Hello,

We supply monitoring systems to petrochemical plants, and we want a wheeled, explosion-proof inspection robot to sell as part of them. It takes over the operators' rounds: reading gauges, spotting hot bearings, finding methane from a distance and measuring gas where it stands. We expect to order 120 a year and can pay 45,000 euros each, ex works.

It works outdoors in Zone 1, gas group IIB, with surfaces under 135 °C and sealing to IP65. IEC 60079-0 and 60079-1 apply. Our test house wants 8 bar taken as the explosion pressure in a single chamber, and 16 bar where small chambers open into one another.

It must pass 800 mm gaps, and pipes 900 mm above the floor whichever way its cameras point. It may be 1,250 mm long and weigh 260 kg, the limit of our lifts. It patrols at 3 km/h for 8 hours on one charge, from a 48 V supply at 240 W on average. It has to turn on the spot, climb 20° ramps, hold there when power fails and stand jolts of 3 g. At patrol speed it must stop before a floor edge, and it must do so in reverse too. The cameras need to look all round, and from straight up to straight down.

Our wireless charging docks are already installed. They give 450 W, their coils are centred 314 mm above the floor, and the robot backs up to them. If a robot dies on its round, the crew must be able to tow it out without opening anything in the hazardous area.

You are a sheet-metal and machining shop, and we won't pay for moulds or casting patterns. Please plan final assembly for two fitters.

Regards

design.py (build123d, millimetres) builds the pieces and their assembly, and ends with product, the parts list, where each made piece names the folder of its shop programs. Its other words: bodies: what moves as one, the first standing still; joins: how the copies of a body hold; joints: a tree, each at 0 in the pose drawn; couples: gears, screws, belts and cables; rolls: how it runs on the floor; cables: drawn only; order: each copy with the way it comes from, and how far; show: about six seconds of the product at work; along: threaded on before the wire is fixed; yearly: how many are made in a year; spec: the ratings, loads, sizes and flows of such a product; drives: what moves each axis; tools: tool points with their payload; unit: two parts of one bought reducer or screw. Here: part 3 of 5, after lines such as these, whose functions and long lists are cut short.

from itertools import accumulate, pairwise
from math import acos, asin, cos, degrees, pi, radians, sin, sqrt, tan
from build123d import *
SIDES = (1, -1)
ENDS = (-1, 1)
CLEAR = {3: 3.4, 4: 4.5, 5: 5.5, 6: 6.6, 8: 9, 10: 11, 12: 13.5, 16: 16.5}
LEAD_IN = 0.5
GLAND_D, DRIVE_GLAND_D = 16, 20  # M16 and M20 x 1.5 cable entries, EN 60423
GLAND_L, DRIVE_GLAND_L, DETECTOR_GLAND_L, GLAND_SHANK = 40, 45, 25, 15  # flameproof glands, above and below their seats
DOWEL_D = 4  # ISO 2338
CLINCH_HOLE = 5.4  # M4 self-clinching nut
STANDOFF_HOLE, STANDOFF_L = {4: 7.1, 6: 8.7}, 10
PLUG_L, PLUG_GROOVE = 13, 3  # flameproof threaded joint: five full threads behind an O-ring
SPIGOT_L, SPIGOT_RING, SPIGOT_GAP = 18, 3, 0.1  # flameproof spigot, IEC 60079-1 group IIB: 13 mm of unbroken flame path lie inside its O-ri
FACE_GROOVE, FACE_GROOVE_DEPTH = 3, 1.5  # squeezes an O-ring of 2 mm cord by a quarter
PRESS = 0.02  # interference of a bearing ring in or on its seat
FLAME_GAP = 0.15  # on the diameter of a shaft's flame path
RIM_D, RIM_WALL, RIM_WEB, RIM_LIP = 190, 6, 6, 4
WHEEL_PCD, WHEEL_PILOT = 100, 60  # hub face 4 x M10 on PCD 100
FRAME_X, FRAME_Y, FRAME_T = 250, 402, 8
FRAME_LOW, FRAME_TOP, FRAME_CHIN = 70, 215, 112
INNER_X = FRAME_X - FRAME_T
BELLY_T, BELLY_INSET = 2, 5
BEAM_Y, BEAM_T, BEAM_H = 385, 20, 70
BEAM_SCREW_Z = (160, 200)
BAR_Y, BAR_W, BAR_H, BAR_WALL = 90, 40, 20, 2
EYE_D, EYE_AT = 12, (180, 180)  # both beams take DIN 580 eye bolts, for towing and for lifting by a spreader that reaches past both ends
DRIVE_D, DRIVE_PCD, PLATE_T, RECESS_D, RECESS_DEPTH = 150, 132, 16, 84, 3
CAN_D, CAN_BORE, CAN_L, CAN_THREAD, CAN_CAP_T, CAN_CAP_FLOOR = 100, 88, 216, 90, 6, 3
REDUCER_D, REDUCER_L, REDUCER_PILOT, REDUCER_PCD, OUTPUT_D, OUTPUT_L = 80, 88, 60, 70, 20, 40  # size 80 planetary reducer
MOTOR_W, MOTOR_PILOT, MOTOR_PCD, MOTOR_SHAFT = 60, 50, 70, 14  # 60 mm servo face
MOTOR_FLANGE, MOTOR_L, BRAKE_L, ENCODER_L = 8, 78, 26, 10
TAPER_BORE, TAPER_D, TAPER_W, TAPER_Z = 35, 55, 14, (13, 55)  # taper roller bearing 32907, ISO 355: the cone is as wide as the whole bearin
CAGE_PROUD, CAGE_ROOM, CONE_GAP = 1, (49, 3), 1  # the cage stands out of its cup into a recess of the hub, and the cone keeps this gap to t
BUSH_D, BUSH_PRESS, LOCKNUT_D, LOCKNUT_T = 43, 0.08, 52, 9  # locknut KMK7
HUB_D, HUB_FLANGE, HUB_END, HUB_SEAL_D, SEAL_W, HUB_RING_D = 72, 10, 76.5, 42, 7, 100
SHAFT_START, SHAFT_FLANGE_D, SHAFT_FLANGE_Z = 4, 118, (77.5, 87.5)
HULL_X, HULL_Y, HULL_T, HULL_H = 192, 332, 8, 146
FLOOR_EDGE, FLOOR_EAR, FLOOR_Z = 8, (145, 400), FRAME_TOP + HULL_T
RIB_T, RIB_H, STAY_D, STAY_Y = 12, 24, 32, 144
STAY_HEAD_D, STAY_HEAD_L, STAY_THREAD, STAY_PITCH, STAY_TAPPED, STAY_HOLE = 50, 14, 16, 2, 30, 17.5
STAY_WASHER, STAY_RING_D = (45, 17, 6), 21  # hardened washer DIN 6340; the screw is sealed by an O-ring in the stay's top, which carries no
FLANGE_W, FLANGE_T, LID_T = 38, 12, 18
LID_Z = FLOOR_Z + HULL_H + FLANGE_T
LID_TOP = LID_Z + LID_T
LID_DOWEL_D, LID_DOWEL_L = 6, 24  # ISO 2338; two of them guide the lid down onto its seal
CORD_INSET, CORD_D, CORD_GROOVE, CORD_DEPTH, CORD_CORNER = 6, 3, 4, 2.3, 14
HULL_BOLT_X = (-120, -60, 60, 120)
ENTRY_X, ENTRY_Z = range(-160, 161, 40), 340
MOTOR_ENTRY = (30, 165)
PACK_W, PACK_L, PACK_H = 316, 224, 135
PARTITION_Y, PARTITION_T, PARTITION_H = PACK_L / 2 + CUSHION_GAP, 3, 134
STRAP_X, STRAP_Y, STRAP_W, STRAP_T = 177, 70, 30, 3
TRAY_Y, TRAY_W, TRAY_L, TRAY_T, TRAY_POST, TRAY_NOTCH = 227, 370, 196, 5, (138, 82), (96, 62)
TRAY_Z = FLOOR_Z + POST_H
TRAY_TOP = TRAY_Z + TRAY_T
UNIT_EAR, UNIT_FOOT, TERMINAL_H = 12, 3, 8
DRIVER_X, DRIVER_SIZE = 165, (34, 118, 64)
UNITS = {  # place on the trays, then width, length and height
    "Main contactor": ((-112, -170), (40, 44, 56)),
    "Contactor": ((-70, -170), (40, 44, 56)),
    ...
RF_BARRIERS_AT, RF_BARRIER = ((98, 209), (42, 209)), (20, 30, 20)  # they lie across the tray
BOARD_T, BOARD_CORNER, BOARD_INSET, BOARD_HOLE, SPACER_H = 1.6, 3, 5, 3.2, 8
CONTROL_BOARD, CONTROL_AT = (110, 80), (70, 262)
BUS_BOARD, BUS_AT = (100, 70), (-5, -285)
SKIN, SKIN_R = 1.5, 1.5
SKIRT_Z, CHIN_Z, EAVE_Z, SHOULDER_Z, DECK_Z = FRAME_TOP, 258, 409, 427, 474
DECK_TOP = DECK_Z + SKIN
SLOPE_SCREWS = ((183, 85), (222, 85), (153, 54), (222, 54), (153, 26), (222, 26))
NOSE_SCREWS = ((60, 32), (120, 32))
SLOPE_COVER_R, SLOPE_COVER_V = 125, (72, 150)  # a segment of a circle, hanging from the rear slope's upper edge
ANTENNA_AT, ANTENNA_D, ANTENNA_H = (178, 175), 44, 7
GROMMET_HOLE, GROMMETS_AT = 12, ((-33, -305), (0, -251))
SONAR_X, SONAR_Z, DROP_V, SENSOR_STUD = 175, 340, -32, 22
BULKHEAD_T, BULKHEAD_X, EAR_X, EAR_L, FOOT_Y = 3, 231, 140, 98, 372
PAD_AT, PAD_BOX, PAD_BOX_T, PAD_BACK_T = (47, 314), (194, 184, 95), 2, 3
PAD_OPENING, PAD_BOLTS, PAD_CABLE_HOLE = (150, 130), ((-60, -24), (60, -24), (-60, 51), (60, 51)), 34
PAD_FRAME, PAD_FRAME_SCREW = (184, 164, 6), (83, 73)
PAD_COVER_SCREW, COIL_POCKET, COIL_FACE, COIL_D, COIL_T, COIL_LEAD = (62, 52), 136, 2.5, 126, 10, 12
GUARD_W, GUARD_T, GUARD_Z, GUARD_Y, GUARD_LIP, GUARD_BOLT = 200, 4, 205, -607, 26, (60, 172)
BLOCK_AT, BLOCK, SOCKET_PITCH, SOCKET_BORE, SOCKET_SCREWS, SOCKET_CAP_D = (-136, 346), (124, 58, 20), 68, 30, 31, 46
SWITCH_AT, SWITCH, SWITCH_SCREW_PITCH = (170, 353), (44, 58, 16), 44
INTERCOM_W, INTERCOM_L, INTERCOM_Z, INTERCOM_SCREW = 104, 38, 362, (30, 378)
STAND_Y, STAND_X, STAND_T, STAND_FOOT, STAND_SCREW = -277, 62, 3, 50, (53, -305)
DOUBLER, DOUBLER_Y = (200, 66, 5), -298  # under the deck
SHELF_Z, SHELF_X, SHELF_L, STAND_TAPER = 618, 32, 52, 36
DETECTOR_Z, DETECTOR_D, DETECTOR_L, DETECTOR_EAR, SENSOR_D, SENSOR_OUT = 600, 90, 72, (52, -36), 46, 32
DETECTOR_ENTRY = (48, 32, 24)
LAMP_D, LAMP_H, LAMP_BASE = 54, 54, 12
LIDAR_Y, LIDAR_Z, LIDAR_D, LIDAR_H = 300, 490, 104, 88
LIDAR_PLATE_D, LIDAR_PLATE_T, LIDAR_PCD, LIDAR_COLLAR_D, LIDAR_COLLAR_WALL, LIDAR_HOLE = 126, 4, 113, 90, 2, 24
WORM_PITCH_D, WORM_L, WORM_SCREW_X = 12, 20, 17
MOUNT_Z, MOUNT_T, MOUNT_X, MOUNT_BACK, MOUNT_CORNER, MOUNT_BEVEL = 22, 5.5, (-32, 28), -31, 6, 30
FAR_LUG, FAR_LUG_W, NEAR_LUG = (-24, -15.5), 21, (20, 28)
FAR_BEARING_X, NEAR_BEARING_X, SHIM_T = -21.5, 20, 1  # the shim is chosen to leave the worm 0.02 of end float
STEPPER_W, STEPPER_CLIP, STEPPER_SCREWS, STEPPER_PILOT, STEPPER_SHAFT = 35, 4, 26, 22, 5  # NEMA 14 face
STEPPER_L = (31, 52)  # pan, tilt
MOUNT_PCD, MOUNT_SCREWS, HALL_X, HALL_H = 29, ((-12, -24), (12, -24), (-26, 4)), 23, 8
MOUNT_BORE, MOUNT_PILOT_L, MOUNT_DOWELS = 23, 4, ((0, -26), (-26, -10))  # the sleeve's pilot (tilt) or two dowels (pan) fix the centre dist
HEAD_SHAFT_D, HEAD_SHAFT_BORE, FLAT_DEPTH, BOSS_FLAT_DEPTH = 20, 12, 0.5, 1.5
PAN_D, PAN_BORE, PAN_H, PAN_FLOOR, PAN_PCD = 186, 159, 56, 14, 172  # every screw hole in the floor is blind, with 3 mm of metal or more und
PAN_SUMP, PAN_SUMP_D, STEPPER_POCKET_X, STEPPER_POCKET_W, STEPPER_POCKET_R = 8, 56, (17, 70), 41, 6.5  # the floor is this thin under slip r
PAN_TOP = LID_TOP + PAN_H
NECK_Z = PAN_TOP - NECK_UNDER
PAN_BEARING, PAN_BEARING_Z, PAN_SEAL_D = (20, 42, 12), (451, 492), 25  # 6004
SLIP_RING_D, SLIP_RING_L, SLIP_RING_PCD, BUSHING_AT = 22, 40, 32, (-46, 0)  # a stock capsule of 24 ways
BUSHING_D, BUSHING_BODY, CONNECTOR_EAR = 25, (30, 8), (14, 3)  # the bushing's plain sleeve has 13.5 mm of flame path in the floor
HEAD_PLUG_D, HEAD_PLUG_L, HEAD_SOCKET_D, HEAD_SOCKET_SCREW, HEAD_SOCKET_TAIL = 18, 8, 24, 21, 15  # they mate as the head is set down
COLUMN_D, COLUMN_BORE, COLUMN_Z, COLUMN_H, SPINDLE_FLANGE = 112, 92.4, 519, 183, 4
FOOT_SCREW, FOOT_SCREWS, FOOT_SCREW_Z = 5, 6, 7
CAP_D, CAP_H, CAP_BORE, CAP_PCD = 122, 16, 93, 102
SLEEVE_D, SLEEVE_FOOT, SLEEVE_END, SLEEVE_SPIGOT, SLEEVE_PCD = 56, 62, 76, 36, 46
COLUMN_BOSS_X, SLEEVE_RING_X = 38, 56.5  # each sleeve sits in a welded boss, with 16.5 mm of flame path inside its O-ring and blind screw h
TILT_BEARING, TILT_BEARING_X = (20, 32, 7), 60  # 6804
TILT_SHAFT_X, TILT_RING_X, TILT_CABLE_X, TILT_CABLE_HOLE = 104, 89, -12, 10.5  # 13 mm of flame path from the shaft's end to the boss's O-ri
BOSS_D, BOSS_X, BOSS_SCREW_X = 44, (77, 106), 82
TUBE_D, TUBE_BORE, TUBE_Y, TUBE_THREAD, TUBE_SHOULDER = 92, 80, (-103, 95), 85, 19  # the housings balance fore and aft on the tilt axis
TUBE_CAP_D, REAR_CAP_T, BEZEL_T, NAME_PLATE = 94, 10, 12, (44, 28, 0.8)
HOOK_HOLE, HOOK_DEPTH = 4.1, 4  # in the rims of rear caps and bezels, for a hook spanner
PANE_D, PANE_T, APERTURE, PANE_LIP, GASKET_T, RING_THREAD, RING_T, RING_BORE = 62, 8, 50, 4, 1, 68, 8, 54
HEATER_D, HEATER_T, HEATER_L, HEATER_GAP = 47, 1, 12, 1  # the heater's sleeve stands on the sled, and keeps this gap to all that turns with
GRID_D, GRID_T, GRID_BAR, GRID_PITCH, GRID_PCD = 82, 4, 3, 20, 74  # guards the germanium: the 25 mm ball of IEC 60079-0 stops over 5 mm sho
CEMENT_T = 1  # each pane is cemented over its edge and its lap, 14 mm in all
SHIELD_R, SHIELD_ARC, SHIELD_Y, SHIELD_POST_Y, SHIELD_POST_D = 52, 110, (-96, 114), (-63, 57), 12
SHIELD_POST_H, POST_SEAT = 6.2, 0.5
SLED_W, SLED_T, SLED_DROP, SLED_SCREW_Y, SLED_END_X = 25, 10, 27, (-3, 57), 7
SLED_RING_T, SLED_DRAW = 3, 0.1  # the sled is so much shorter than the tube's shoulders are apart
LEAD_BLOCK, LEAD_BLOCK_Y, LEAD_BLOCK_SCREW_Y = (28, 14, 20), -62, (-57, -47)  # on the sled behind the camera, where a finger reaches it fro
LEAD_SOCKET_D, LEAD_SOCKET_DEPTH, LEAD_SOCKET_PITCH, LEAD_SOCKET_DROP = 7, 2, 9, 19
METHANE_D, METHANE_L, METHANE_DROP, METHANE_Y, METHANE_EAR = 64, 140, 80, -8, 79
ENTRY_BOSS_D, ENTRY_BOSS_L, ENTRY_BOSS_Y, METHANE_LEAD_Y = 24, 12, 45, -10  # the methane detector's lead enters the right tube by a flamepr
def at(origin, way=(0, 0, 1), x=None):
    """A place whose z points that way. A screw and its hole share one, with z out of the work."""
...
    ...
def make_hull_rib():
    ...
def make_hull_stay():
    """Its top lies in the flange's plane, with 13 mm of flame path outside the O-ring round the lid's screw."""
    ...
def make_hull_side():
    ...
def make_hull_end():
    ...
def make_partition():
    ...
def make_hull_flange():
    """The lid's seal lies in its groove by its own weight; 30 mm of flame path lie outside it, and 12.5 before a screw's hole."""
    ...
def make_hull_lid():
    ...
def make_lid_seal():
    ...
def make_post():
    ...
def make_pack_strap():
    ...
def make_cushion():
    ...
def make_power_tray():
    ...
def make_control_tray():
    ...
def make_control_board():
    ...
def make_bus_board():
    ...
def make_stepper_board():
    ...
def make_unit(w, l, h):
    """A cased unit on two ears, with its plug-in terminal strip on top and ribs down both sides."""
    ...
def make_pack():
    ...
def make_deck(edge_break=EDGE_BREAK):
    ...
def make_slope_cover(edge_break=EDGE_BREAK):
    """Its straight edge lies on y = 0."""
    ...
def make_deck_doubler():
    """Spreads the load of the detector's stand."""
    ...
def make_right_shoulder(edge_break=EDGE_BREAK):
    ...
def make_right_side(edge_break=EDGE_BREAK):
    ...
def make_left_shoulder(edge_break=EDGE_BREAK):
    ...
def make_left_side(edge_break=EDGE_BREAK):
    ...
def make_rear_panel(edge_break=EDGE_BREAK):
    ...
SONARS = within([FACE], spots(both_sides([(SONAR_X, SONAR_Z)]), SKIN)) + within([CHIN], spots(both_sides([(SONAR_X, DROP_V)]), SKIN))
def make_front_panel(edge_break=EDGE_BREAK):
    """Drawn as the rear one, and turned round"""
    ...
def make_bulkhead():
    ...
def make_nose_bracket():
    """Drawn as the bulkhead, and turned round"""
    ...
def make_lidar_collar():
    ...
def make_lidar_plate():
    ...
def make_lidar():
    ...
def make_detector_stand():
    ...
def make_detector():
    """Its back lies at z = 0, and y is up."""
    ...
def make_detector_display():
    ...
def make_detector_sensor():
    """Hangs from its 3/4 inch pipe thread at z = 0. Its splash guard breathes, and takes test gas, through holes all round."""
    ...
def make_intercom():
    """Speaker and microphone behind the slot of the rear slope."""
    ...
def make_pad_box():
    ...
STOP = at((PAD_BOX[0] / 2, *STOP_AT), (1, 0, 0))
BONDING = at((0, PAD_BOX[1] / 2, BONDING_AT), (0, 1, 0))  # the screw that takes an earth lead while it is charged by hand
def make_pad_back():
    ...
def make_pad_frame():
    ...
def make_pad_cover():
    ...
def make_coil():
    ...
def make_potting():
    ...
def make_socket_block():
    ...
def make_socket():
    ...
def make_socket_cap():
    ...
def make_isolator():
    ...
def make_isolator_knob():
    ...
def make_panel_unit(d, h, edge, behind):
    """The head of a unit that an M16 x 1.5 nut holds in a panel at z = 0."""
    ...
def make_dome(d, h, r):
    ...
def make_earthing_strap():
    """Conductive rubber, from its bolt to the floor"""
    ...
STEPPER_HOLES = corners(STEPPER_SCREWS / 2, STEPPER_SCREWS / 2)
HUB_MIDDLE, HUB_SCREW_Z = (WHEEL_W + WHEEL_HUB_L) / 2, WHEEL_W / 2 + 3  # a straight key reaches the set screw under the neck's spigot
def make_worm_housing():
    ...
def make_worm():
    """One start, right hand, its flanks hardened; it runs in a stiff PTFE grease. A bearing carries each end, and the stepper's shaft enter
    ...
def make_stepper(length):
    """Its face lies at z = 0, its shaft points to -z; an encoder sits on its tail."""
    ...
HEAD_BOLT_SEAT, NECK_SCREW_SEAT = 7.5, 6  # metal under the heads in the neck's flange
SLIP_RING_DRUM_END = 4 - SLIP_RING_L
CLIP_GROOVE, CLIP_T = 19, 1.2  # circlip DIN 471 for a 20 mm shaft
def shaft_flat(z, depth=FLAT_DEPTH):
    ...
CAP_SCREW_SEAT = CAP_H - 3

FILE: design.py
def make_slip_ring_rotor():
    end = SLIP_RING_DRUM_END + 0.1
    with BuildPart() as rotor:
        revolve(section((0, end), (14, end), (14, -2.1), (8, -2.1), (8, 24, 0.3), (0, 24)), Axis.Z)
    return rotor.part


def make_line_bushing():
    """Potted; its leads leave above the floor at z = 0, and its keyed plug points down. The two screws of its flange hold it in, and clock its key as the socket's two clock the keyway."""
    tip, sleeve, (body, top), (ear_w, ear_t) = -PAN_FLOOR - HEAD_PLUG_L, BUSHING_D - SPIGOT_GAP, BUSHING_BODY, CONNECTOR_EAR
    with BuildPart() as bushing:
        revolve(section((0, top), (body, top, 1), (body, 0), (sleeve, 0), (sleeve, -PAN_FLOOR, LEAD_IN), (HEAD_PLUG_D, -PAN_FLOOR), (HEAD_PLUG_D, tip, 1), (0, tip)), Axis.Z)
        with BuildSketch():
            SlotCenterToCenter(2 * HEAD_SOCKET_SCREW, ear_w, rotation=90)
        extrude(amount=ear_t)
        holes(spots(HEAD_SOCKET_SCREWS, ear_t), CLEAR[4], ear_t)
        keyway(HEAD_PLUG_D, tip, -PAN_FLOOR, 2, HEAD_PLUG_D / 2 + 1, Mode.ADD)
    return bushing.part


def make_head_socket():
    """Screwed under the lid at z = 0; its insert floats to meet the plug, and the keyway's flared mouth takes the key 7 degrees out of line."""
    mouth_z, floor, (ear_w, ear_t) = LID_T - 2, LID_T - HEAD_PLUG_L, CONNECTOR_EAR
    with BuildPart() as receptacle:
        revolve(section((0, -HEAD_SOCKET_TAIL), (HEAD_SOCKET_D, -HEAD_SOCKET_TAIL, 1), (HEAD_SOCKET_D, mouth_z), (HEAD_PLUG_D + 0.1, mouth_z, 1), (HEAD_PLUG_D + 0.1, floor), (0, floor)), Axis.Z)
        with BuildSketch():
            SlotCenterToCenter(2 * HEAD_SOCKET_SCREW, ear_w, rotation=90)
        extrude(amount=-ear_t)
        holes(spots(HEAD_SOCKET_SCREWS), CLEAR[4], ear_t)
        keyway(HEAD_PLUG_D, floor, mouth_z, 2.4, HEAD_PLUG_D / 2 + 1.3)
        with BuildSketch(Plane.YZ):
            Polygon((-1.2, mouth_z - 2), (1.2, mouth_z - 2), (2.2, mouth_z), (-2.2, mouth_z), align=None)
        extrude(amount=HEAD_PLUG_D / 2 + 1.3, mode=Mode.SUBTRACT)
    return receptacle.part


# ---------------------------------------------------------------- tilt axis and camera housings

SLEEVE_SCREW_SEAT = SLEEVE_FOOT + 8


def make_tilt_sleeve():
    path, seat, spigot, pilot = HEAD_SHAFT_D + FLAME_GAP, TILT_BEARING[1] - PRESS, SLEEVE_SPIGOT - 0.05, MOUNT_BORE - 0.02
    nose, groove = MOUNT_Z - MOUNT_PILOT_L, SLEEVE_SPIGOT - 3
    with BuildPart() as sleeve:
        revolve(section((path, nose, 0.3), (pilot, nose, 0.3), (pilot, MOUNT_Z), (spigot, MOUNT_Z, 0.3), (spigot, SLEEVE_RING_X - 1.4), (groove, SLEEVE_RING_X - 1.4), (groove, SLEEVE_RING_X + 1.4),
                        (spigot, SLEEVE_RING_X + 1.4), (spigot, SLEEVE_FOOT), (SLEEVE_D, SLEEVE_FOOT, 0.3), (SLEEVE_D, SLEEVE_END, LEAD_IN),
                        (seat, SLEEVE_END, LEAD_IN), (seat, TILT_BEARING_X), (27, TILT_BEARING_X), (27, TILT_BEARING_X - 1), (path, TILT_BEARING_X - 1)), Axis.Z)
        holes(spots(SLEEVE_SCREWS, SLEEVE_END), CLEAR[4], SLEEVE_END - SLEEVE_FOOT)
        holes(spots(SLEEVE_SCREWS, SLEEVE_END), 7.5, SLEEVE_END - SLEEVE_SCREW_SEAT)
        blind_threads(circle(MOUNT_PCD, 4, MOUNT_Z, 45, -1), 3, 6)
    return sleeve.part


TILT_CLIP_X = TILT_BEARING_X + TILT_BEARING[2]


def make_tilt_shaft():
    clip = TILT_CLIP_X + CLIP_T + 0.1
    half = [(HEAD_SHAFT_D, TILT_CLIP_X), (CLIP_GROOVE, TILT_CLIP_X), (CLIP_GROOVE, clip), (HEAD_SHAFT_D, clip), (HEAD_SHAFT_D, TILT_SHAFT_X, LEAD_IN), (HEAD_SHAFT_BORE, TILT_SHAFT_X)]
    with BuildPart() as shaft:
        revolve(section(*half, *((d, -z, *edge) for d, z, *edge in half[::-1])), Axis.Z)
        shaft_flat(HUB_SCREW_Z)
        for side in SIDES:
            shaft_flat(side * BOSS_SCREW_X, BOSS_FLAT_DEPTH)  # its shoulders keep the housing on the shaft
        holes([at((0, -HEAD_SHAFT_D / 2, TILT_CABLE_X), (0, -1, 0))], TILT_CABLE_HOLE, HEAD_SHAFT_D / 2)
    return shaft.part


BOSS_BORE, BOSS_GROOVE = HEAD_SHAFT_D + 0.03, (HEAD_SHAFT_D + 3, TILT_RING_X - 1.4, TILT_RING_X + 1.4)


def make_camera_boss():
    """Its O-ring lies in the bore, and meets nothing on its way but the shaft's chamfered end."""
    (start, end), (groove, near, far) = BOSS_X, BOSS_GROOVE
    with BuildPart() as boss:
        revolve(section((BOSS_BORE, start, LEAD_IN), (BOSS_D, start, LEAD_IN), (BOSS_D, end, LEAD_IN), (HEAD_SHAFT_BORE + 2, end, 1), (HEAD_SHAFT_BORE + 2, TILT_SHAFT_X), (BOSS_BORE, TILT_SHAFT_X),
                        (BOSS_BORE, far), (groove, far), (groove, near), (BOSS_BORE, near)), Axis.Z)
        holes([at((-BOSS_D / 2, 0, BOSS_SCREW_X), (-1, 0, 0))], 6, BOSS_D / 2)
    return boss.part


def make_entry_boss():
    """Welded into the right tube and then tapped; it gives the gland six full threads."""
    with BuildPart() as boss:
        Cylinder(ENTRY_BOSS_D / 2, ENTRY_BOSS_L, align=UPWARD)
        holes([Pos(0, 0, ENTRY_BOSS_L)], GLAND_D, ENTRY_BOSS_L)
    return boss.part


def make_tube(side):
    """Its z is the line of sight, y is up, and the boss enters on that side."""
    rear, front = TUBE_Y
    with BuildPart() as tube:
        revolve(section((TUBE_D, rear, LEAD_IN), (TUBE_D, front, LEAD_IN), *mouth(TUBE_THREAD, front, -1), (core(TUBE_THREAD), SLED_Y[1]), (TUBE_BORE, SLED_Y[1]),
                        (TUBE_BORE, SLED_Y[0]), (core(TUBE_THREAD), SLED_Y[0]), *mouth(TUBE_THREAD, rear, 1)[::-1]), Axis.Z)
        holes([at((side * TUBE_D / 2, 0, 0), (side, 0, 0))], BOSS_D + 0.1, TUBE_D / 4)
        with Locations(*SHIELD_SEATS, *METHANE_SEATS * (side > 0)):
            Cylinder(SHIELD_POST_D / 2 + 0.1, 2 * POST_SEAT, align=UPWARD, mode=Mode.SUBTRACT)
        if side > 0:
            holes([ENTRY_BOSS * Pos(0, 0, ENTRY_BOSS_L)], ENTRY_BOSS_D + 0.1, TUBE_D / 4)
    return tube.part


def make_right_tube():
    return make_tube(1)


def make_left_tube():
    return make_tube(-1)


def make_rear_cap():
    """Its shoulder lies at z = 0."""
    with BuildPart() as cap:
        revolve(section((0, -REAR_CAP_T), (TUBE_CAP_D, -REAR_CAP_T, 1.5), (TUBE_CAP_D, 0, 0.3), *plug(TUBE_THREAD, 0, 1), (74, PLUG_L, LEAD_IN), (74, -4), (0, -4)), Axis.Z)
        blind_holes(radial(TUBE_CAP_D, 2, -REAR_CAP_T / 2, 90), HOOK_HOLE, HOOK_DEPTH)
    return cap.part


def make_name_plate():
    with BuildPart() as plate:
        with BuildSketch():
            RectangleRounded(*NAME_PLATE[:2], 2)
        extrude(amount=NAME_PLATE[2])
    return plate.part


RING_THREAD_END = CUSHION_Z - TUBE_Y[1]

def make_bezel():
    """Its shoulder lies at z = 0."""
    lip, pocket, pane = BEZEL_T - PANE_LIP, PANE_D + 2 * CEMENT_T, PANE_Z - TUBE_Y[1]
    with BuildPart() as bezel:
        revolve(section((APERTURE, BEZEL_T, 2), (TUBE_CAP_D, BEZEL_T, 1.5), (TUBE_CAP_D, 0, 0.3), *plug(TUBE_THREAD, 0, -1), (RING_THREAD, -PLUG_L, LEAD_IN), (RING_THREAD, RING_THREAD_END), (core(RING_THREAD), RING_THREAD_END),
                        (core(RING_THREAD), pane + LEAD_IN), (pocket, pane + LEAD_IN), (pocket, lip), (APERTURE, lip)), Axis.Z)
        blind_holes(radial(TUBE_CAP_D, 2, BEZEL_T / 2, 90), HOOK_HOLE, HOOK_DEPTH)
    return bezel.part


def make_thermal_bezel():
    """The bezel, with blind threads for the window guard."""
    with BuildPart() as bezel:
        add(make_bezel())
        blind_threads(circle(GRID_PCD, 4, BEZEL_T, 45), 3, 5)
    return bezel.part


def make_window_guard():
    """Its bars lie too near the lens to show in the image."""
    with BuildPart() as guard:
        with BuildSketch():
            Circle(GRID_D / 2)
            Circle(APERTURE / 2, mode=Mode.SUBTRACT)
            with PolarLocations(GRID_PITCH / 2, 4):
                Rectangle(GRID_BAR, APERTURE)
        extrude(amount=GRID_T)
        holes(circle(GRID_PCD, 4, GRID_T, 45), CLEAR[3], GRID_T)
    return guard.part


def make_ring(outer, inner, t):
    with BuildPart() as ring:
        with BuildSketch():
            Circle(outer / 2)
            Circle(inner / 2, mode=Mode.SUBTRACT)
        extrude(amount=t)
    return ring.part


def make_pane_cement():
    """Beds the pane, which a jig centres while it cures; the pane's inner face lies at z = 0."""
    pocket, lip = PANE_D + 2 * CEMENT_T, PANE_T + CEMENT_T
    with BuildPart() as cement:
        revolve(section((PANE_D, LEAD_IN), (pocket, LEAD_IN), (pocket, lip), (APERTURE, lip), (APERTURE, PANE_T), (PANE_D, PANE_T, LEAD_IN)), Axis.Z)
    return cement.part


def make_pane_gasket():
    """The ring turns on this, and leaves the cushion under it still."""
    return make_ring(core(RING_THREAD) - 0.5, RING_BORE + 1, GASKET_T)


def make_pane_cushion():
    """Spreads the ring's load on the brittle pane."""
    return make_pane_gasket()


def make_pane_ring():
    with BuildPart() as ring:
        revolve(section((RING_BORE, 0, LEAD_IN), (RING_THREAD, 0, 1), (RING_THREAD, RING_T, 1), (RING_BORE, RING_T, LEAD_IN)), Axis.Z)
        blind_holes(circle(RING_BORE + 6.5, 2, up=-1), 3.1, 4)  # for a pin spanner
    return ring.part


def make_heater_sleeve():
    """Glued into the sled's front ring, whose face lies at z = 0. It holds the heater band just behind the pane, so the bezel is screwed on with no lead in it."""
    d, spigot, end = RING_BORE - 2 * HEATER_GAP, APERTURE - 0.1, HEATER_Z + HEATER_L - SLED_Y[1] - SLED_RING_T
    with BuildPart() as sleeve:
        revolve(section((HEATER_D, -SLED_RING_T), (spigot, -SLED_RING_T, 0.3), (spigot, 0), (d, 0), (d, end), (HEATER_D, end)), Axis.Z)
    return sleeve.part


def make_pane():
    with BuildPart() as pane:
        revolve(section((0, 0), (PANE_D, 0, LEAD_IN), (PANE_D, PANE_T, LEAD_IN), (0, PANE_T)), Axis.Z)
    return pane.part


def make_sled():
    """A bar under the camera. Its screws draw a ring against each shoulder of the tube, so it is carried at both ends; the camera's roll is set before they are tightened."""
    rear, front = SLED_Y[0], SLED_Y[1] - SLED_DRAW
    with BuildPart() as sled:
        with Locations((0, -SLED_DROP, rear)):
            Box(SLED_W, SLED_T, front - rear, align=(Align.CENTER, Align.MAX, Align.MIN))
        blind_threads(spots(SLED_ENDS, rear, -1) + spots(SLED_ENDS, front), 4, 11)
        holes([at((0, -SLED_DROP, y), (0, 1, 0)) for y in SLED_SCREW_Y + LEAD_BLOCK_SCREW_Y], CLEAR[3], SLED_T)
    return sled.part


def make_sled_ring():
    with BuildPart() as ring:
        add(make_ring(core(TUBE_THREAD) - 0.3, APERTURE, SLED_RING_T))
        holes(spots(SLED_ENDS, SLED_RING_T), CLEAR[4], SLED_RING_T)
    return ring.part


def make_camera(w, h, back, front, lens):
    with BuildPart() as camera:
        with BuildSketch(Plane.XY.offset(back)) as plan:
            with Locations((0, -SLED_DROP)):
                Rectangle(w, h, align=(Align.CENTER, Align.MIN))
            chamfer(plan.vertices(), 5)
        extrude(amount=front - back)
        with Locations((0, 0, front)):
            Cylinder(lens / 2, TUBE_Y[1] - PLUG_L - 2 - front, align=UPWARD)
        holes([at((0, -SLED_DROP, y), (0, -1, 0)) for y in SLED_SCREW_Y], 3, 7)
    return camera.part


def make_lead_block():
    """Its three keyed sockets face the rear: for the lead from the shaft, the methane detector and the heater. Its own lead goes to the camera."""
    with BuildPart() as block:
        with Locations((0, -SLED_DROP, LEAD_BLOCK_Y)):
            Box(*LEAD_BLOCK, align=(Align.CENTER, Align.MIN, Align.MIN))
        holes(LEAD_SOCKETS, LEAD_SOCKET_D, LEAD_SOCKET_DEPTH)
        with Locations(*LEAD_SOCKETS), Locations((0, -LEAD_SOCKET_D / 2)):
            Box(1.5, 2, LEAD_SOCKET_DEPTH, align=DOWNWARD, mode=Mode.SUBTRACT)
        holes([at((0, -SLED_DROP, y), (0, -1, 0)) for y in LEAD_BLOCK_SCREW_Y], 3, 7)
    return block.part


def make_sunshield():
    with BuildPart() as shield:
        with BuildSketch(Plane.XY.offset(SHIELD_Y[0])):
            Circle(SHIELD_R + SKIN)
            Circle(SHIELD_R, mode=Mode.SUBTRACT)
            Polygon((0, 0), *((2 * SHIELD_R * sin(a), 2 * SHIELD_R * cos(a)) for a in (radians(SHIELD_ARC / 2), 0, radians(-SHIELD_ARC / 2))), align=None, mode=Mode.INTERSECT)
        extrude(amount=SHIELD_Y[1] - SHIELD_Y[0])
        holes([at((0, SHIELD_R + SKIN, y), (0, 1, 0)) for y in SHIELD_POST_Y], CLEAR[4], 2 * SKIN)
    return shield.part


def make_shield_post():
    """Welded into its seat on a camera tube; it carries the sunshield or the methane detector."""
    with BuildPart() as post:
        Cylinder(SHIELD_POST_D / 2, SHIELD_POST_H, align=UPWARD)
        holes(spots([(0, 0)], SHIELD_POST_H), 4, SHIELD_POST_H)
    return post.part


METHANE_RAIL = TUBE_D / 2 - POST_SEAT + SHIELD_POST_H
METHANE_LEAD = Rot(0, 0, 36) * at((METHANE_D / 2 + 4, 0, METHANE_LEAD_Y - METHANE_Y), (1, 0, 0))


def make_methane_unit():
    """A laser methane detector in its own flameproof case, with an ear at each end and a potted lead at its side."""
    half = METHANE_L / 2
    with BuildPart() as unit:
        revolve(section((0, -half), (METHANE_D, -half, 1.5), (METHANE_D, 10 - half), (METHANE_D - 4, 10 - half), (METHANE_D - 4, half - 12), (METHANE_D, half - 12), (METHANE_D, half, 1.5), (48, half), (46, half - 4), (0, half - 4)), Axis.Z)
        with Locations((0, METHANE_DROP - METHANE_RAIL, 0)):
            Box(16, 3, 2 * METHANE_EAR + 12, align=(Align.CENTER, Align.MAX, Align.CENTER))
        with Locations(METHANE_LEAD):
            Cylinder(6, 10, align=DOWNWARD)
        holes([at((0, METHANE_DROP - METHANE_RAIL, end * METHANE_EAR), (0, 1, 0)) for end in ENDS], CLEAR[4], 3)
    return unit.part


# ---------------------------------------------------------------- standard parts

def hexagon(across_flats, z, height, mode=Mode.ADD):
    extrude(Pos(0, 0, z) * Face(Wire.make_polygon([Vector(across_flats / sqrt(3), 0).rotate(Axis.Z, 60 * k) for k in range(6)])), height, dir=(0, 0, 1), mode=mode)


def make_screw(name):
    """ISO4762 cap, ISO7380 button, ISO10642 countersunk, ISO4017 hexagon head or ISO4026 set screw."""
    kind, size = name.split()
    d, length = map(int, size[1:].split("x"))
    cap, key = {3: (5.5, 2.5), 4: (7, 3), 5: (8.5, 4), 6: (10, 5), 8: (13, 6), 10: (16, 8), 16: (24, 14)}[d]
    button = {3: 5.7, 4: 7.6, 5: 9.5, 6: 10.5}.get(d, 0)
    head = {"ISO4762": [(d, 0), (cap, 0), (cap, d, 0.1 * d), (0, d)], "ISO7380": [(d, 0), (button, 0), (button, 0.08 * d), (0.9 * button, 0.22 * d), (0.78 * d, 0.55 * d), (0, 0.55 * d)],
            "ISO10642": [(d, -0.62 * d), (2.24 * d, 0), (0, 0)]}.get(kind, [(d, 0), (0, 0)])
    with BuildPart() as screw:
        revolve(section((0, -length), (d, -length, min(0.12 * d, 0.6)), *head), Axis.Z)
        if kind == "ISO4017":
            hexagon(cap, 0, 0.64 * d)
        else:
            hexagon(key if kind == "ISO4762" else d / 2 + 0.1, head[-1][1] - 0.4 * d, 0.4 * d, Mode.SUBTRACT)
    return screw.part


def make_thin_nut():
    with BuildPart() as nut:
        hexagon(24, 0, 8)
        holes([Pos(0, 0, 8)], GLAND_D, 8)
    return nut.part


def make_clinch_nut():
    with BuildPart() as nut:
        revolve(section((4, -0.9), (CLINCH_HOLE, -0.9), (CLINCH_HOLE, 0), (7.9, 0), (7.9, 2), (4, 2)), Axis.Z)
    return nut.part


def make_spacer():
    with BuildPart() as spacer:
        hexagon(5.5, 0, SPACER_H)
        Cylinder(1.5, 5, align=DOWNWARD)
        holes([Pos(0, 0, SPACER_H)], 3, 6)
    return spacer.part


def make_gland(d, length, shank):
    """Flameproof, with a hexagon at its seat and one on its nut."""
    with BuildPart() as gland:
        revolve(section((0, -shank), (d, -shank, LEAD_IN), (d, 0), (d + 4, 0), (d + 4, length, 2), (0, length)), Axis.Z)
        hexagon(d + 6, 0, 5)
        hexagon(d + 6, length - 13, 9)
        holes([Pos(0, 0, length)], d - 7, length + shank)
    return gland.part


def make_dowel(length, d=DOWEL_D):
    with BuildPart() as dowel:
        revolve(section((0, 0), (d, 0, d / 10), (d, length, d / 10), (0, length)), Axis.Z)
    return dowel.part


def make_eye_bolt():
    """DIN 580; its collar lies on z = 0."""
    with BuildPart() as eye:
        revolve(section((0, -20.5), (EYE_D, -20.5, 1), (EYE_D, 0), (30, 0), (30, 4), (20, 10), (0, 10)), Axis.Z)
        with Locations((0, 0, 28)):
            Torus(21, 5.5, rotation=(90, 0, 0))
    return eye.part


def make_hex_plug(height, bore=0):
    with BuildPart() as fitting:
        hexagon(20, 0, 6)
        revolve(section((0, -10), (GLAND_D, -10, LEAD_IN), (GLAND_D, 0), (18, 0), (18, height, 1), (0, height)), Axis.Z)
        if bore:
            holes([Pos(0, 0, height)], bore, height + 10)
    return fitting.part


def make_grommet(hole, grip):
    with BuildPart() as grommet:
        revolve(section((hole - 5, -grip - 2), (hole + 2.5, -grip - 2, 1), (hole + 2.5, -grip), (hole, -grip), (hole, 0), (hole + 5, 0), (hole + 5, 3.5, 1), (hole - 5, 3.5)), Axis.Z)
    return grommet.part


def make_races(bore, outer, width):
    """A ball bearing's inner and outer ring."""
    middle = bore + 0.32 * (outer - bore)
    return make_ring(middle, bore, width), make_ring(outer, middle + 0.1, width)


def make_lip_seal(bore, outer):
    with BuildPart() as seal:
        revolve(section((outer, 0, 0.3), (outer, SEAL_W, 0.3), (bore + 1, SEAL_W), (bore - 0.3, 2.5), (bore + 2, 1), (bore + 3, SEAL_W - 2), (outer - 3, SEAL_W - 2), (outer - 3, 0)), Axis.Z)
    return seal.part


def make_circlip():
    with BuildPart() as clip:
        with BuildSketch():
            Circle(11.8)
            Circle(CLIP_GROOVE / 2, mode=Mode.SUBTRACT)
            Rectangle(14, 3, align=(Align.MIN, Align.CENTER), mode=Mode.SUBTRACT)
        extrude(amount=CLIP_T)
    return clip.part


def make_o_ring(bore, cord=2):
    with BuildPart() as ring:
        Torus((bore + cord) / 2, cord / 2)
    return ring.part


def make_magnet():
    with BuildPart() as magnet:
        Cylinder(2, 2, align=UPWARD)
    return magnet.part


# ---------------------------------------------------------------- where the copies stand

def lift(places, z):
    return [place * Pos(0, 0, z) for place in places]


def flipped(places, z=0):
    return [place * Pos(0, 0, z) * UPSIDE_DOWN for place in places]


WALL = lambda y, z: Plane.XZ.offset(-y).location * Pos(0, z, 0)
SIDE_WALL = lambda x, z: Plane.YZ.offset(x).location * Pos(0, z, 0)
MOTORS = lift(DRIVES, -REDUCER_L)
CAN_CAPS = lift(DRIVES, -CAN_L)
ELBOWS = [at(on(cap, 0, 0, -CAN_CAP_T), -Plane(cap).z_dir, (0, -cap.position.Y, 0)) for cap in CAN_CAPS]
TAPERS = [place for drive in DRIVES for place in (drive * Pos(0, 0, CUP_SEATS[0]) * UPSIDE_DOWN, drive * Pos(0, 0, CUP_SEATS[1]))]
WALL_ENTRIES = [at((x, end * (HULL_Y + HULL_T), ENTRY_Z), (0, end, 0)) for end in ENDS for x in ENTRY_X]
SPARE_ENTRY, BREATHER = (WALL_ENTRIES.pop(len(ENTRY_X) + k) for k in (5, 4))
FLOOR_ENTRIES = spots(corners(*MOTOR_ENTRY), FRAME_TOP, -1)
RF_BARRIERS = [place * Rot(0, 0, 90) for place in spots(RF_BARRIERS_AT, TRAY_TOP)]
SPACERS = [place for size, centre, z in BOARDS for place in spots(board_holes(size, centre), z)]
PANEL_NUTS = within([FACE], spots(both_sides(FLANGE_SCREWS) + REAR_LIP_SCREWS)) + within([TURNED_ROUND * FACE], spots(both_sides(FLANGE_SCREWS) + FRONT_LIP_SCREWS))
CHIN_SCREWS = within([CHIN], spots(CHIN_HOLES))
SLOPE_PLACES = within([REAR_SLOPE], spots(both_sides(SLOPE_SCREWS), SKIN)) + within([FRONT_SLOPE], spots(both_sides(NOSE_SCREWS), SKIN))
EAR_NUTS = flipped(SLOPE_PLACES, -SKIN - BULKHEAD_T)
SONAR_PLACES = within([TURNED_ROUND], SONARS)
ANTENNAS = spots(both_sides([ANTENNA_AT]), DECK_TOP)
LAMP = Pos(*GROMMETS_AT[1], SHELF_Z)
STOP_BUTTON = PAD * STOP
PANEL_UNIT_NUTS = flipped(ANTENNAS + SONAR_PLACES, -SKIN) + flipped([LAMP], -STAND_T) + flipped([STOP_BUTTON], -PAD_BOX_T) + flipped(REAR_DROPS, -BULKHEAD_T)
PAD_PLATE, PAD_FACE = PAD * Pos(0, 0, PAD_BOX[2]), PAD * Pos(0, 0, PAD_BOX[2] + PAD_FRAME[2])
HATCH_NUTS = within(HATCHES, spots(HATCH_SCREWS, BELLY_T))
CLINCH_NUTS = (flipped(PANEL_NUTS, -SKIN) + flipped(within([PAD_PLATE], spots(corners(*PAD_FRAME_SCREW))) + [PAD * BONDING], -PAD_BOX_T)
               + flipped(within([DETECTOR], spots(both_sides([DETECTOR_EAR]))), -STAND_T) + EAR_NUTS + HATCH_NUTS)
CUSHIONS = [place for i, j in corners(1, 1) for place in (  # under the straps, beside them, and against the partitions
    at((i * (PACK_W / 2 - 38), j * STRAP_Y, FLOOR_Z + PACK_H), (0, 0, 1), (0, 1, 0)), at((i * PACK_W / 2, j * STRAP_Y, FLOOR_Z + 52), (i, 0, 0), (0, 1, 0)),
    at((i * (PACK_W / 2 - 38), j * PACK_L / 2, FLOOR_Z + 52), (0, j, 0), (1, 0, 0)))]
SOCKET_BLOCK, ISOLATOR = BULKHEAD * Pos(*BLOCK_AT), BULKHEAD * Pos(*SWITCH_AT)
SOCKET_PLACES = within([SOCKET_BLOCK], spots(SOCKETS, BLOCK[2]))
DETECTOR_PORTS = [DETECTOR * at((side * DETECTOR_ENTRY[0], *DETECTOR_ENTRY[1:]), (side, 0, 0)) for side in SIDES]
EARTHING = at((GUARD_BOLTS[1][0], BEAM_Y + BEAM_T / 2 + BELLY_T, GUARD_BOLT[1]), (0, 1, 0), (-1, 0, 0))
EYE_BOLTS = [at((x, BEAM_Y + BEAM_T / 2 + BELLY_T, z), (0, 1, 0), (0, 0, 1)) for x, z in EYES]  # upright, so that a sling pulls in their plane; the rear pair is screwed in only for a lift
WORMS = within(WORM_DRIVES, [WORM])
STEPPERS = lift(WORMS, NEAR_LUG[1])
HALLS = within(WORM_DRIVES, [Pos(HALL_X, 0, MOUNT_Z - MOUNT_T)])
RING_SPACERS = circle(SLIP_RING_PCD, 3, LID_TOP + PAN_SUMP)
SLIP_RING = Pos(0, 0, LID_TOP + PAN_SUMP + SPACER_H)
BUSHING, HEAD_SOCKET = Pos(*BUSHING_AT, LID_TOP + PAN_FLOOR), Pos(*BUSHING_AT, LID_Z)
HEAD_BOLTS = circle(PAN_PCD, 4, PAN_TOP + HEAD_BOLT_SEAT, 45)
REAR_CAPS, BEZELS = lift(CAMERAS, TUBE_Y[0]), lift(CAMERAS, TUBE_Y[1])
SHIELD_POSTS = within(CAMERAS, SHIELD_SEATS) + within(CAMERAS[:1], METHANE_SEATS)
METHANE = CAMERAS[0] * Pos(0, -METHANE_DROP, METHANE_Y)
METHANE_GLAND = CAMERAS[0] * ENTRY_BOSS * Pos(0, 0, ENTRY_BOSS_L)

# Screws and threaded caps are set with a medium thread locker, which is not listed as a join
SCREWS = {  # size and places
    "Beam screw": ("ISO4762 M8x25", [at((side * FRAME_X, end * BEAM_Y, z), (side, 0, 0)) for side in SIDES for end in ENDS for z in BEAM_SCREW_Z]),
    "Hull bolt": ("ISO4762 M8x25", spots([(x, end * BEAM_Y) for end in ENDS for x in HULL_BOLT_X], FLOOR_Z + BULKHEAD_T)),
    "Guard bolt": ("ISO4762 M8x25", [at((x, -BEAM_Y - BEAM_T / 2 - BELLY_T - GUARD_T, z), (0, -1, 0)) for x, z in GUARD_BOLTS] + lift([EARTHING], 4)),
    "Hatch screw": ("ISO7380 M4x8", flipped(HATCH_NUTS, -2 * BELLY_T)),
    "Reducer screw": ("ISO4762 M6x16", within(DRIVES, circle(REDUCER_PCD, 4, REDUCER_SEAT, 45))),
    "Motor screw": ("ISO4762 M5x16", within(MOTORS, circle(MOTOR_PCD, 4, -MOTOR_FLANGE, 45, -1))),
    "Hub screw": ("ISO4762 M5x20", within(DRIVES, circle(DRIVE_PCD, 2, HUB_FACE, 90))),
    "Drive bolt": ("ISO4762 M8x35", within(DRIVES, circle(DRIVE_PCD, 6, HUB_FACE))),
    "Wheel bolt": ("ISO4017 M10x16", within(DRIVES, circle(WHEEL_PCD, 4, SHAFT_FLANGE_Z[1] + RIM_WEB, 45))),
    "Lid screw": ("ISO4762 M8x30", spots(LID_SCREWS, LID_TOP)),  # class 10.9, zinc flake, drawn to 15 kN
    "Stay screw": (f"ISO4762 M{STAY_THREAD}x50", spots(STAYS, LID_TOP + STAY_WASHER[2])),  # class 10.9, drawn to 90 kN; a stay carries 77 kN at most in the 12 bar test
    "Head socket screw": ("ISO4762 M4x10", within([HEAD_SOCKET], spots(HEAD_SOCKET_SCREWS, -CONNECTOR_EAR[1], -1))),
    "Bushing screw": ("ISO4762 M4x10", within([BUSHING], spots(HEAD_SOCKET_SCREWS, CONNECTOR_EAR[1]))),
    "Strap screw": ("ISO4762 M5x12", spots(corners(STRAP_X, STRAP_Y), TRAY_Z + STRAP_T)),
    "Tray screw": ("ISO4762 M5x12", spots(TRAY_POSTS, TRAY_TOP)),
    "Unit screw": ("ISO4762 M4x8", spots(UNIT_SCREWS, TRAY_TOP + UNIT_FOOT)),
    "Board screw": ("ISO7380 M3x6", lift(SPACERS, SPACER_H + BOARD_T)),
    "Panel screw": ("ISO7380 M4x8", lift(PANEL_NUTS + CHIN_SCREWS, SKIN)),
    "Slope screw": ("ISO7380 M4x8", SLOPE_PLACES),
    "Stand screw": ("ISO7380 M4x10", spots(both_sides([STAND_SCREW]), DECK_TOP + STAND_T)),
    "Detector screw": ("ISO4762 M4x12", within([DETECTOR], spots(both_sides([DETECTOR_EAR]), 7))),
    "Lidar screw": ("ISO4762 M4x10", within([Pos(0, LIDAR_Y, LIDAR_Z)], circle(LIDAR_PCD, 4, 5, 45))),
    "Block screw": ("ISO4762 M5x12", within([BULKHEAD], spots(BLOCK_SCREWS, -BULKHEAD_T, -1))),
    "Socket screw": ("ISO4762 M3x10", within([SOCKET_BLOCK], spots(SOCKET_HOLES, BLOCK[2] + 3))),
    "Isolator screw": ("ISO4762 M4x10", within([BULKHEAD], spots(SWITCH_SCREWS, -BULKHEAD_T, -1))),
    "Intercom screw": ("ISO7380 M4x10", within([BULKHEAD], spots(both_sides([INTERCOM_SCREW])))),
    "Pad bolt": ("ISO4762 M6x12", within([PAD], spots(PAD_BOLTS, PAD_BACK_T))),
    "Bonding screw": ("ISO7380 M4x8", [PAD * BONDING]),
    "Pad frame screw": ("ISO7380 M4x12", within([PAD_FACE], spots(corners(*PAD_FRAME_SCREW)))),
    "Pad cover screw": ("ISO4762 M4x16", within([PAD_PLATE], spots(corners(*PAD_COVER_SCREW), up=-1))),
    "Head bolt": ("ISO4762 M6x75", lift(HEAD_BOLTS, 1)),  # class A4-80, set in jointing compound
    "Neck screw": ("ISO4762 M5x16", circle(PAN_PCD, 4, PAN_TOP + NECK_SCREW_SEAT)),
    "Slip ring screw": ("ISO7380 M3x8", lift(RING_SPACERS, SPACER_H + 3)),
    "Pan drive screw": ("ISO7380 M4x12", spots(MOUNT_SCREWS, NECK_Z - MOUNT_T, -1)),
    "Tilt drive screw": ("ISO7380 M3x10", within(WORM_DRIVES[1:], circle(MOUNT_PCD, 4, MOUNT_Z - MOUNT_T, 45, -1))),
    "Stepper screw": ("ISO4762 M3x12", within(WORMS, spots(STEPPER_HOLES, NEAR_LUG[0], -1))),
    "Hall screw": ("ISO7380 M3x12", flipped(HALLS, -HALL_H)),
    "Worm set screw": ("ISO4026 M3x4", within(WORMS, [at((STEPPER_SHAFT / 2 - FLAT_DEPTH + 4, 0, WORM_SCREW_X), (1, 0, 0))])),
    "Wheel set screw": ("ISO4026 M5x5", within(WORM_DRIVES, [at((FLAT_DEPTH - HEAD_SHAFT_D / 2 - 5, 0, HUB_SCREW_Z), (-1, 0, 0))])),
    "Column screw": (f"ISO10642 M{FOOT_SCREW}x12", radial(COLUMN_D, FOOT_SCREWS, COLUMN_Z + FOOT_SCREW_Z)),
    "Sleeve screw": ("ISO4762 M4x16", within(SLEEVES, spots(SLEEVE_SCREWS, SLEEVE_SCREW_SEAT))),
    "Cap screw": ("ISO4762 M4x20", circle(CAP_PCD, 6, COLUMN_Z + COLUMN_H + CAP_SCREW_SEAT, 30)),
    "Jack screw": ("ISO4026 M4x12", circle(CAP_PCD, 2, COLUMN_Z + COLUMN_H + CAP_H)),
    "Boss set screw": ("ISO4026 M6x12", within(SLEEVES, [at((BOSS_FLAT_DEPTH - HEAD_SHAFT_D / 2 - 12, 0, BOSS_SCREW_X), (-1, 0, 0))])),
    "Sled screw": ("ISO7380 M4x12", within(CAMERAS, spots(SLED_ENDS, SLED_Y[0] - SLED_RING_T, -1) + spots(SLED_ENDS, SLED_Y[1] + SLED_RING_T))),
    "Camera screw": ("ISO7380 M3x16", within(CAMERAS, [at((0, -SLED_DROP - SLED_T, y), (0, -1, 0)) for y in SLED_SCREW_Y])),
    "Lead block screw": ("ISO7380 M3x16", within(CAMERAS, [at((0, -SLED_DROP - SLED_T, y), (0, -1, 0)) for y in LEAD_BLOCK_SCREW_Y])),
    "Window guard screw": ("ISO7380 M3x8", within(BEZELS[1:], circle(GRID_PCD, 4, BEZEL_T + GRID_T, 45))),
    "Shield screw": ("ISO7380 M4x6", lift(SHIELD_POSTS[:4], SHIELD_R + SKIN - TUBE_D / 2 + POST_SEAT)),
    "Methane screw": ("ISO4762 M4x8", lift(SHIELD_POSTS[4:], SHIELD_POST_H + 3)),
}


def placed(piece, places):
    return [place * piece for place in places]


def screws(name):
    size, places = SCREWS[name]
    return placed(make_screw(size), places)


if __name__ == "__main__":
    pan_races, tilt_races, far_races, near_races = make_races(*PAN_BEARING), make_races(*TILT_BEARING), make_races(8, 16, 5), make_races(10, 19, 5)
    groove = PLUG_GROOVE / 2
    assembly = Compound(children=[
        # frame
        *placed(make_frame_side(), [SIDE_WALL(INNER_X, 0), SIDE_WALL(-FRAME_X, 0)]),  # Frame side
        Location() * make_belly_pan(),  # Belly pan-1
        *placed(make_belly_hatch(), HATCHES),  # Belly hatch
        *screws("Hatch screw"),  # Hatch screw
        *placed(make_cross_bar(), [Pos(0, end * BAR_Y, FRAME_TOP - RIB_H - BAR_H / 2) for end in ENDS]),  # Cross bar
        *placed(make_end_beam(), [Pos(0, end * BEAM_Y, FRAME_TOP) for end in ENDS]),  # End beam
        *screws("Beam screw"),  # Beam screw
        *placed(make_eye_bolt(), EYE_BOLTS),  # Eye bolt
        Pos(PAD_AT[0], 0, 0) * make_guard(),  # Guard-1
        EARTHING * make_earthing_strap(),  # Earthing strap-1
        *screws("Guard bolt"),  # Guard bolt
        # wheel drives
        *placed(make_drive_plate(), DRIVES),  # Drive plate
        *placed(make_reducer(), DRIVES),  # Reducer
        *placed(make_reducer_input(), DRIVES),  # Reducer input
        *placed(make_reducer_output(), DRIVES),  # Reducer output
        *placed(make_key(), DRIVES),  # Key
        *screws("Reducer screw"),  # Reducer screw
        *placed(make_motor(), MOTORS),  # Motor
        *placed(make_motor_shaft(), MOTORS),  # Motor rotor
        *placed(make_motor_brake(), MOTORS),  # Motor brake
        *placed(make_motor_encoder(), MOTORS),  # Motor encoder
        *screws("Motor screw"),  # Motor screw
        *placed(make_motor_can(), DRIVES),  # Motor can
        *placed(make_can_cap(), CAN_CAPS),  # Can cap
        *placed(make_o_ring(CAN_THREAD - 3), lift(DRIVES, -groove) + lift(CAN_CAPS, groove)),  # Can O-ring

        *placed(make_elbow_gland(DRIVE_GLAND_D), ELBOWS),  # Elbow gland
        *placed(make_o_ring(HUB_RING_D - 2), lift(DRIVES, PLATE_T - FACE_GROOVE_DEPTH / 2)),  # Hub O-ring
        *placed(make_hub(), DRIVES),  # Hub
        *placed(make_flame_bush(), lift(DRIVES, CUP_SEATS[0] + CONE_GAP)),  # Flame bush
        *placed(make_taper_cup(), TAPERS),  # Taper cup
        *placed(make_taper_cone(), TAPERS),  # Taper cone
        *placed(make_lip_seal(HUB_SEAL_D, TAPER_D), lift(DRIVES, HUB_END - SEAL_W)),  # Hub seal
        *placed(make_wheel_shaft(), DRIVES),  # Wheel shaft
        *placed(make_locknut(), lift(DRIVES, TAPER_Z[0] - LOCKNUT_T)),  # Locknut
        *screws("Hub screw"),  # Hub screw
        *screws("Drive bolt"),  # Drive bolt
        *placed(make_rim(), DRIVES),  # Rim
        *placed(make_tyre(), DRIVES),  # Tyre
        *screws("Wheel bolt"),  # Wheel bolt
        # hull
        Pos(0, 0, FRAME_TOP) * make_hull_floor(),  # Hull floor-1
        Pos(0, 0, FRAME_TOP) * make_hull_rib(),  # Hull rib-1
        *placed(make_hull_stay(), spots(STAYS, FLOOR_Z)),  # Hull stay
        *placed(make_hull_side(), [SIDE_WALL(HULL_X, FLOOR_Z), SIDE_WALL(-HULL_X - HULL_T, FLOOR_Z)]),  # Hull side
        *placed(make_hull_end(), [WALL(-HULL_Y, FLOOR_Z), TURNED_ROUND * WALL(-HULL_Y, FLOOR_Z)]),  # Hull end
        *placed(make_partition(), [WALL(-PARTITION_Y, FLOOR_Z), TURNED_ROUND * WALL(-PARTITION_Y, FLOOR_Z)]),  # Partition
        Pos(0, 0, FLOOR_Z + HULL_H) * make_hull_flange(),  # Hull flange-1
        *placed(make_post(), spots(TRAY_POSTS + corners(STRAP_X, STRAP_Y), FLOOR_Z)),  # Post
        *placed(make_gland(GLAND_D, GLAND_L, GLAND_SHANK), WALL_ENTRIES),  # Gland
        *placed(make_gland(DRIVE_GLAND_D, DRIVE_GLAND_L, GLAND_SHANK), FLOOR_ENTRIES),  # Drive gland
        BREATHER * make_hex_plug(14, 3),  # Breather-1
        Pos(0, 0, LID_Z) * make_hull_lid(),  # Hull lid-1
        Pos(0, 0, LID_Z - (CORD_DEPTH + CORD_D) / 2) * make_lid_seal(),  # Lid seal-1
        *placed(make_dowel(LID_DOWEL_L, LID_DOWEL_D), spots(LID_DOWELS, LID_Z - FLANGE_T)),  # Lid dowel
        HEAD_SOCKET * make_head_socket(),  # Head socket-1
        *screws("Head socket screw"),  # Head socket screw
        *screws("Lid screw"),  # Lid screw
        *placed(make_o_ring(STAY_RING_D - 2), spots(STAYS, LID_Z - FACE_GROOVE_DEPTH / 2)),  # Stay O-ring
        *placed(make_ring(*STAY_WASHER), spots(STAYS, LID_TOP)),  # Stay washer
        *screws("Stay screw"),  # Stay screw
        *screws("Hull bolt"),  # Hull bolt
        # supply and electronics
        Pos(0, 0, FLOOR_Z) * make_pack(),  # Battery pack-1
        *placed(make_cushion(), CUSHIONS),  # Cushion
        *placed(make_pack_strap(), [Pos(0, end * STRAP_Y, FLOOR_Z) * Rot(0, 0, 90) for end in ENDS]),  # Pack strap
        *screws("Strap screw"),  # Strap screw
        Pos(0, -TRAY_Y, TRAY_Z) * make_power_tray(),  # Power tray-1
        Pos(0, TRAY_Y, TRAY_Z) * make_control_tray(),  # Control tray-1
        *screws("Tray screw"),  # Tray screw
        *placed(make_unit(*DRIVER_SIZE), spots(DRIVERS_AT, TRAY_TOP)),  # Servo driver
        Pos(*UNITS["Main contactor"][0], TRAY_TOP) * make_unit(*UNITS["Main contactor"][1]),  # Main contactor-1
        Pos(*UNITS["Contactor"][0], TRAY_TOP) * make_unit(*UNITS["Contactor"][1]),  # Contactor-1
        Pos(*UNITS["Fuse holder"][0], TRAY_TOP) * make_unit(*UNITS["Fuse holder"][1]),  # Fuse holder-1
        Pos(*UNITS["Fuse block"][0], TRAY_TOP) * make_unit(*UNITS["Fuse block"][1]),  # Fuse block-1
        Pos(*UNITS["Precharge unit"][0], TRAY_TOP) * make_unit(*UNITS["Precharge unit"][1]),  # Precharge unit-1
        Pos(*UNITS["Brake chopper"][0], TRAY_TOP) * make_unit(*UNITS["Brake chopper"][1]),  # Brake chopper-1
        Pos(*UNITS["Safety relay"][0], TRAY_TOP) * make_unit(*UNITS["Safety relay"][1]),  # Safety relay-1
        Pos(*UNITS["Converter"][0], TRAY_TOP) * make_unit(*UNITS["Converter"][1]),  # Converter-1
        Pos(*UNITS["Charger"][0], TRAY_TOP) * make_unit(*UNITS["Charger"][1]),  # Charger-1
        Pos(*UNITS["Computer"][0], TRAY_TOP) * make_unit(*UNITS["Computer"][1]),  # Computer-1
        Pos(*UNITS["Network switch"][0], TRAY_TOP) * make_unit(*UNITS["Network switch"][1]),  # Network switch-1
        Pos(*UNITS["Radio"][0], TRAY_TOP) * make_unit(*UNITS["Radio"][1]),  # Radio-1
        *placed(make_unit(*RF_BARRIER), RF_BARRIERS),  # RF barrier
        Pos(*UNITS["Service terminal"][0], TRAY_TOP) * make_unit(*UNITS["Service terminal"][1]),  # Service terminal-1
        *screws("Unit screw"),  # Unit screw
        *placed(make_spacer(), SPACERS + RING_SPACERS),  # Spacer
        Pos(*CONTROL_AT, TRAY_TOP + SPACER_H) * make_control_board(),  # Control board-1
        Pos(*BUS_AT, TRAY_TOP + SPACER_H) * make_bus_board(),  # Bus board-1
        *placed(make_stepper_board(), [Pos(*centre, z + SPACER_H) for _, centre, z in BOARDS[2:]]),  # Stepper board
        *screws("Board screw"),  # Board screw
        # shell
        Location() * make_deck(),  # Deck-1
        Pos(0, 0, DECK_Z - DOUBLER[2]) * make_deck_doubler(),  # Deck doubler-1
        REAR_SLOPE * Pos(0, SLOPE_COVER_V[1], SKIN) * make_slope_cover(),  # Slope cover-1
        Location() * make_right_shoulder(),  # Right shoulder-1
        Location() * make_left_shoulder(),  # Left shoulder-1
        Location() * make_right_side(),  # Right side-1
        Location() * make_left_side(),  # Left side-1
        Location() * make_rear_panel(),  # Rear panel-1
        TURNED_ROUND * make_front_panel(),  # Front panel-1
        Location() * make_bulkhead(),  # Bulkhead-1
        TURNED_ROUND * make_nose_bracket(),  # Nose bracket-1
        *placed(make_clinch_nut(), CLINCH_NUTS),  # Clinch nut
        *placed(make_ring(STANDOFF_HOLE[4], 4, STANDOFF_L), lift(CHIN_SCREWS, -STANDOFF_L)),  # Panel standoff
        *placed(make_ring(STANDOFF_HOLE[6], 6, STANDOFF_L), within([BULKHEAD], spots(PAD_STANDOFFS, -BULKHEAD_T))),  # Pad standoff
        *screws("Panel screw"),  # Panel screw
        *screws("Slope screw"),  # Slope screw
        Pos(*GROMMETS_AT[0], DECK_TOP) * make_grommet(GROMMET_HOLE, SKIN + DOUBLER[2]),  # Doubler grommet-1
        Pos(*GROMMETS_AT[1], DECK_TOP) * make_grommet(GROMMET_HOLE, SKIN),  # Grommet-1
        *placed(make_panel_unit(ANTENNA_D, ANTENNA_H, 3, 14), ANTENNAS),  # Antenna
        *placed(make_panel_unit(32, 10, 1, SENSOR_STUD), SONAR_PLACES[:2] + REAR_SONARS),  # Sonar
        *placed(make_panel_unit(22, 5, 1, SENSOR_STUD), SONAR_PLACES[2:] + REAR_DROPS),  # Drop sensor
        *placed(make_thin_nut(), PANEL_UNIT_NUTS),  # Panel nut
        Location() * make_intercom(),  # Intercom-1
        *screws("Intercom screw"),  # Intercom screw
        Pos(0, LIDAR_Y, LIDAR_Z - LIDAR_PLATE_T) * make_lidar_collar(),  # Lidar collar-1
        Pos(0, LIDAR_Y, LIDAR_Z) * make_lidar_plate(),  # Lidar plate-1
        Pos(0, LIDAR_Y, LIDAR_Z) * make_lidar(),  # Lidar-1
        *screws("Lidar screw"),  # Lidar screw
        # gas detector and alarm lamp
        Location() * make_detector_stand(),  # Detector stand-1
        *screws("Stand screw"),  # Stand screw
        DETECTOR * make_detector(),  # Gas detector-1
        DETECTOR * Pos(0, 0, DETECTOR_L - 8) * make_detector_display(),  # Detector display-1
        DETECTOR * at((0, -54, SENSOR_OUT), (0, 1, 0)) * make_detector_sensor(),  # Detector sensor-1
        *placed(make_hex_plug(20), [DETECTOR_PORTS[0], SPARE_ENTRY]),  # Stopping plug
        DETECTOR_PORTS[1] * make_gland(GLAND_D, DETECTOR_GLAND_L, 10),  # Detector gland-1
        *screws("Detector screw"),  # Detector screw
        LAMP * make_panel_unit(LAMP_D, LAMP_BASE, 1, 16),  # Lamp base-1
        LAMP * Pos(0, 0, LAMP_BASE) * make_dome(LAMP_D, LAMP_H - LAMP_BASE, 24),  # Lamp dome-1
        # charging pad, stop button, sockets and isolator
        PAD * make_pad_box(),  # Pad box-1
        PAD * make_pad_back(),  # Pad back-1
        *screws("Pad bolt"),  # Pad bolt
        *screws("Bonding screw"),  # Bonding screw
        PAD * Pos(0, 0, PAD_BACK_T) * make_grommet(PAD_CABLE_HOLE, PAD_BACK_T + SKIN + STANDOFF_L),  # Pad grommet-1
        PAD_PLATE * make_pad_frame(),  # Pad frame-1
        PAD_FACE * make_pad_cover(),  # Pad cover-1
        PAD_FACE * make_coil(),  # Receiver coil-1
        PAD_FACE * make_potting(),  # Potting-1
        *screws("Pad cover screw"),  # Pad cover screw
        *screws("Pad frame screw"),  # Pad frame screw
        STOP_BUTTON * make_panel_unit(20, 15, 1, 26),  # Stop switch-1
        STOP_BUTTON * Pos(0, 0, 15) * make_dome(28, 13, 7),  # Stop knob-1
        SOCKET_BLOCK * make_socket_block(),  # Socket block-1
        *screws("Block screw"),  # Block screw
        *placed(make_socket(), SOCKET_PLACES),  # Socket
        *screws("Socket screw"),  # Socket screw
        *placed(make_socket_cap(), SOCKET_PLACES),  # Socket cap
        ISOLATOR * make_isolator(),  # Isolator-1
        ISOLATOR * Pos(0, 0, SWITCH[2]) * make_isolator_knob(),  # Isolator knob-1
        *screws("Isolator screw"),  # Isolator screw
        # worm drives: pan, then tilt
        *placed(make_worm_housing(), WORM_DRIVES),  # Worm housing
        *placed(make_worm(), WORMS),  # Worm
        *placed(far_races[0], lift(WORMS, FAR_BEARING_X)),  # Worm tail bearing inner
        *placed(far_races[1], lift(WORMS, FAR_BEARING_X)),  # Worm tail bearing outer
        *placed(near_races[0], lift(WORMS, NEAR_BEARING_X)),  # Worm bearing inner
        *placed(near_races[1], lift(WORMS, NEAR_BEARING_X)),  # Worm bearing outer
        *placed(make_ring(18.8, 15, SHIM_T), lift(WORMS, NEAR_BEARING_X + 5)),  # Worm shim
        STEPPERS[0] * make_stepper(STEPPER_L[0]),  # Stepper-1
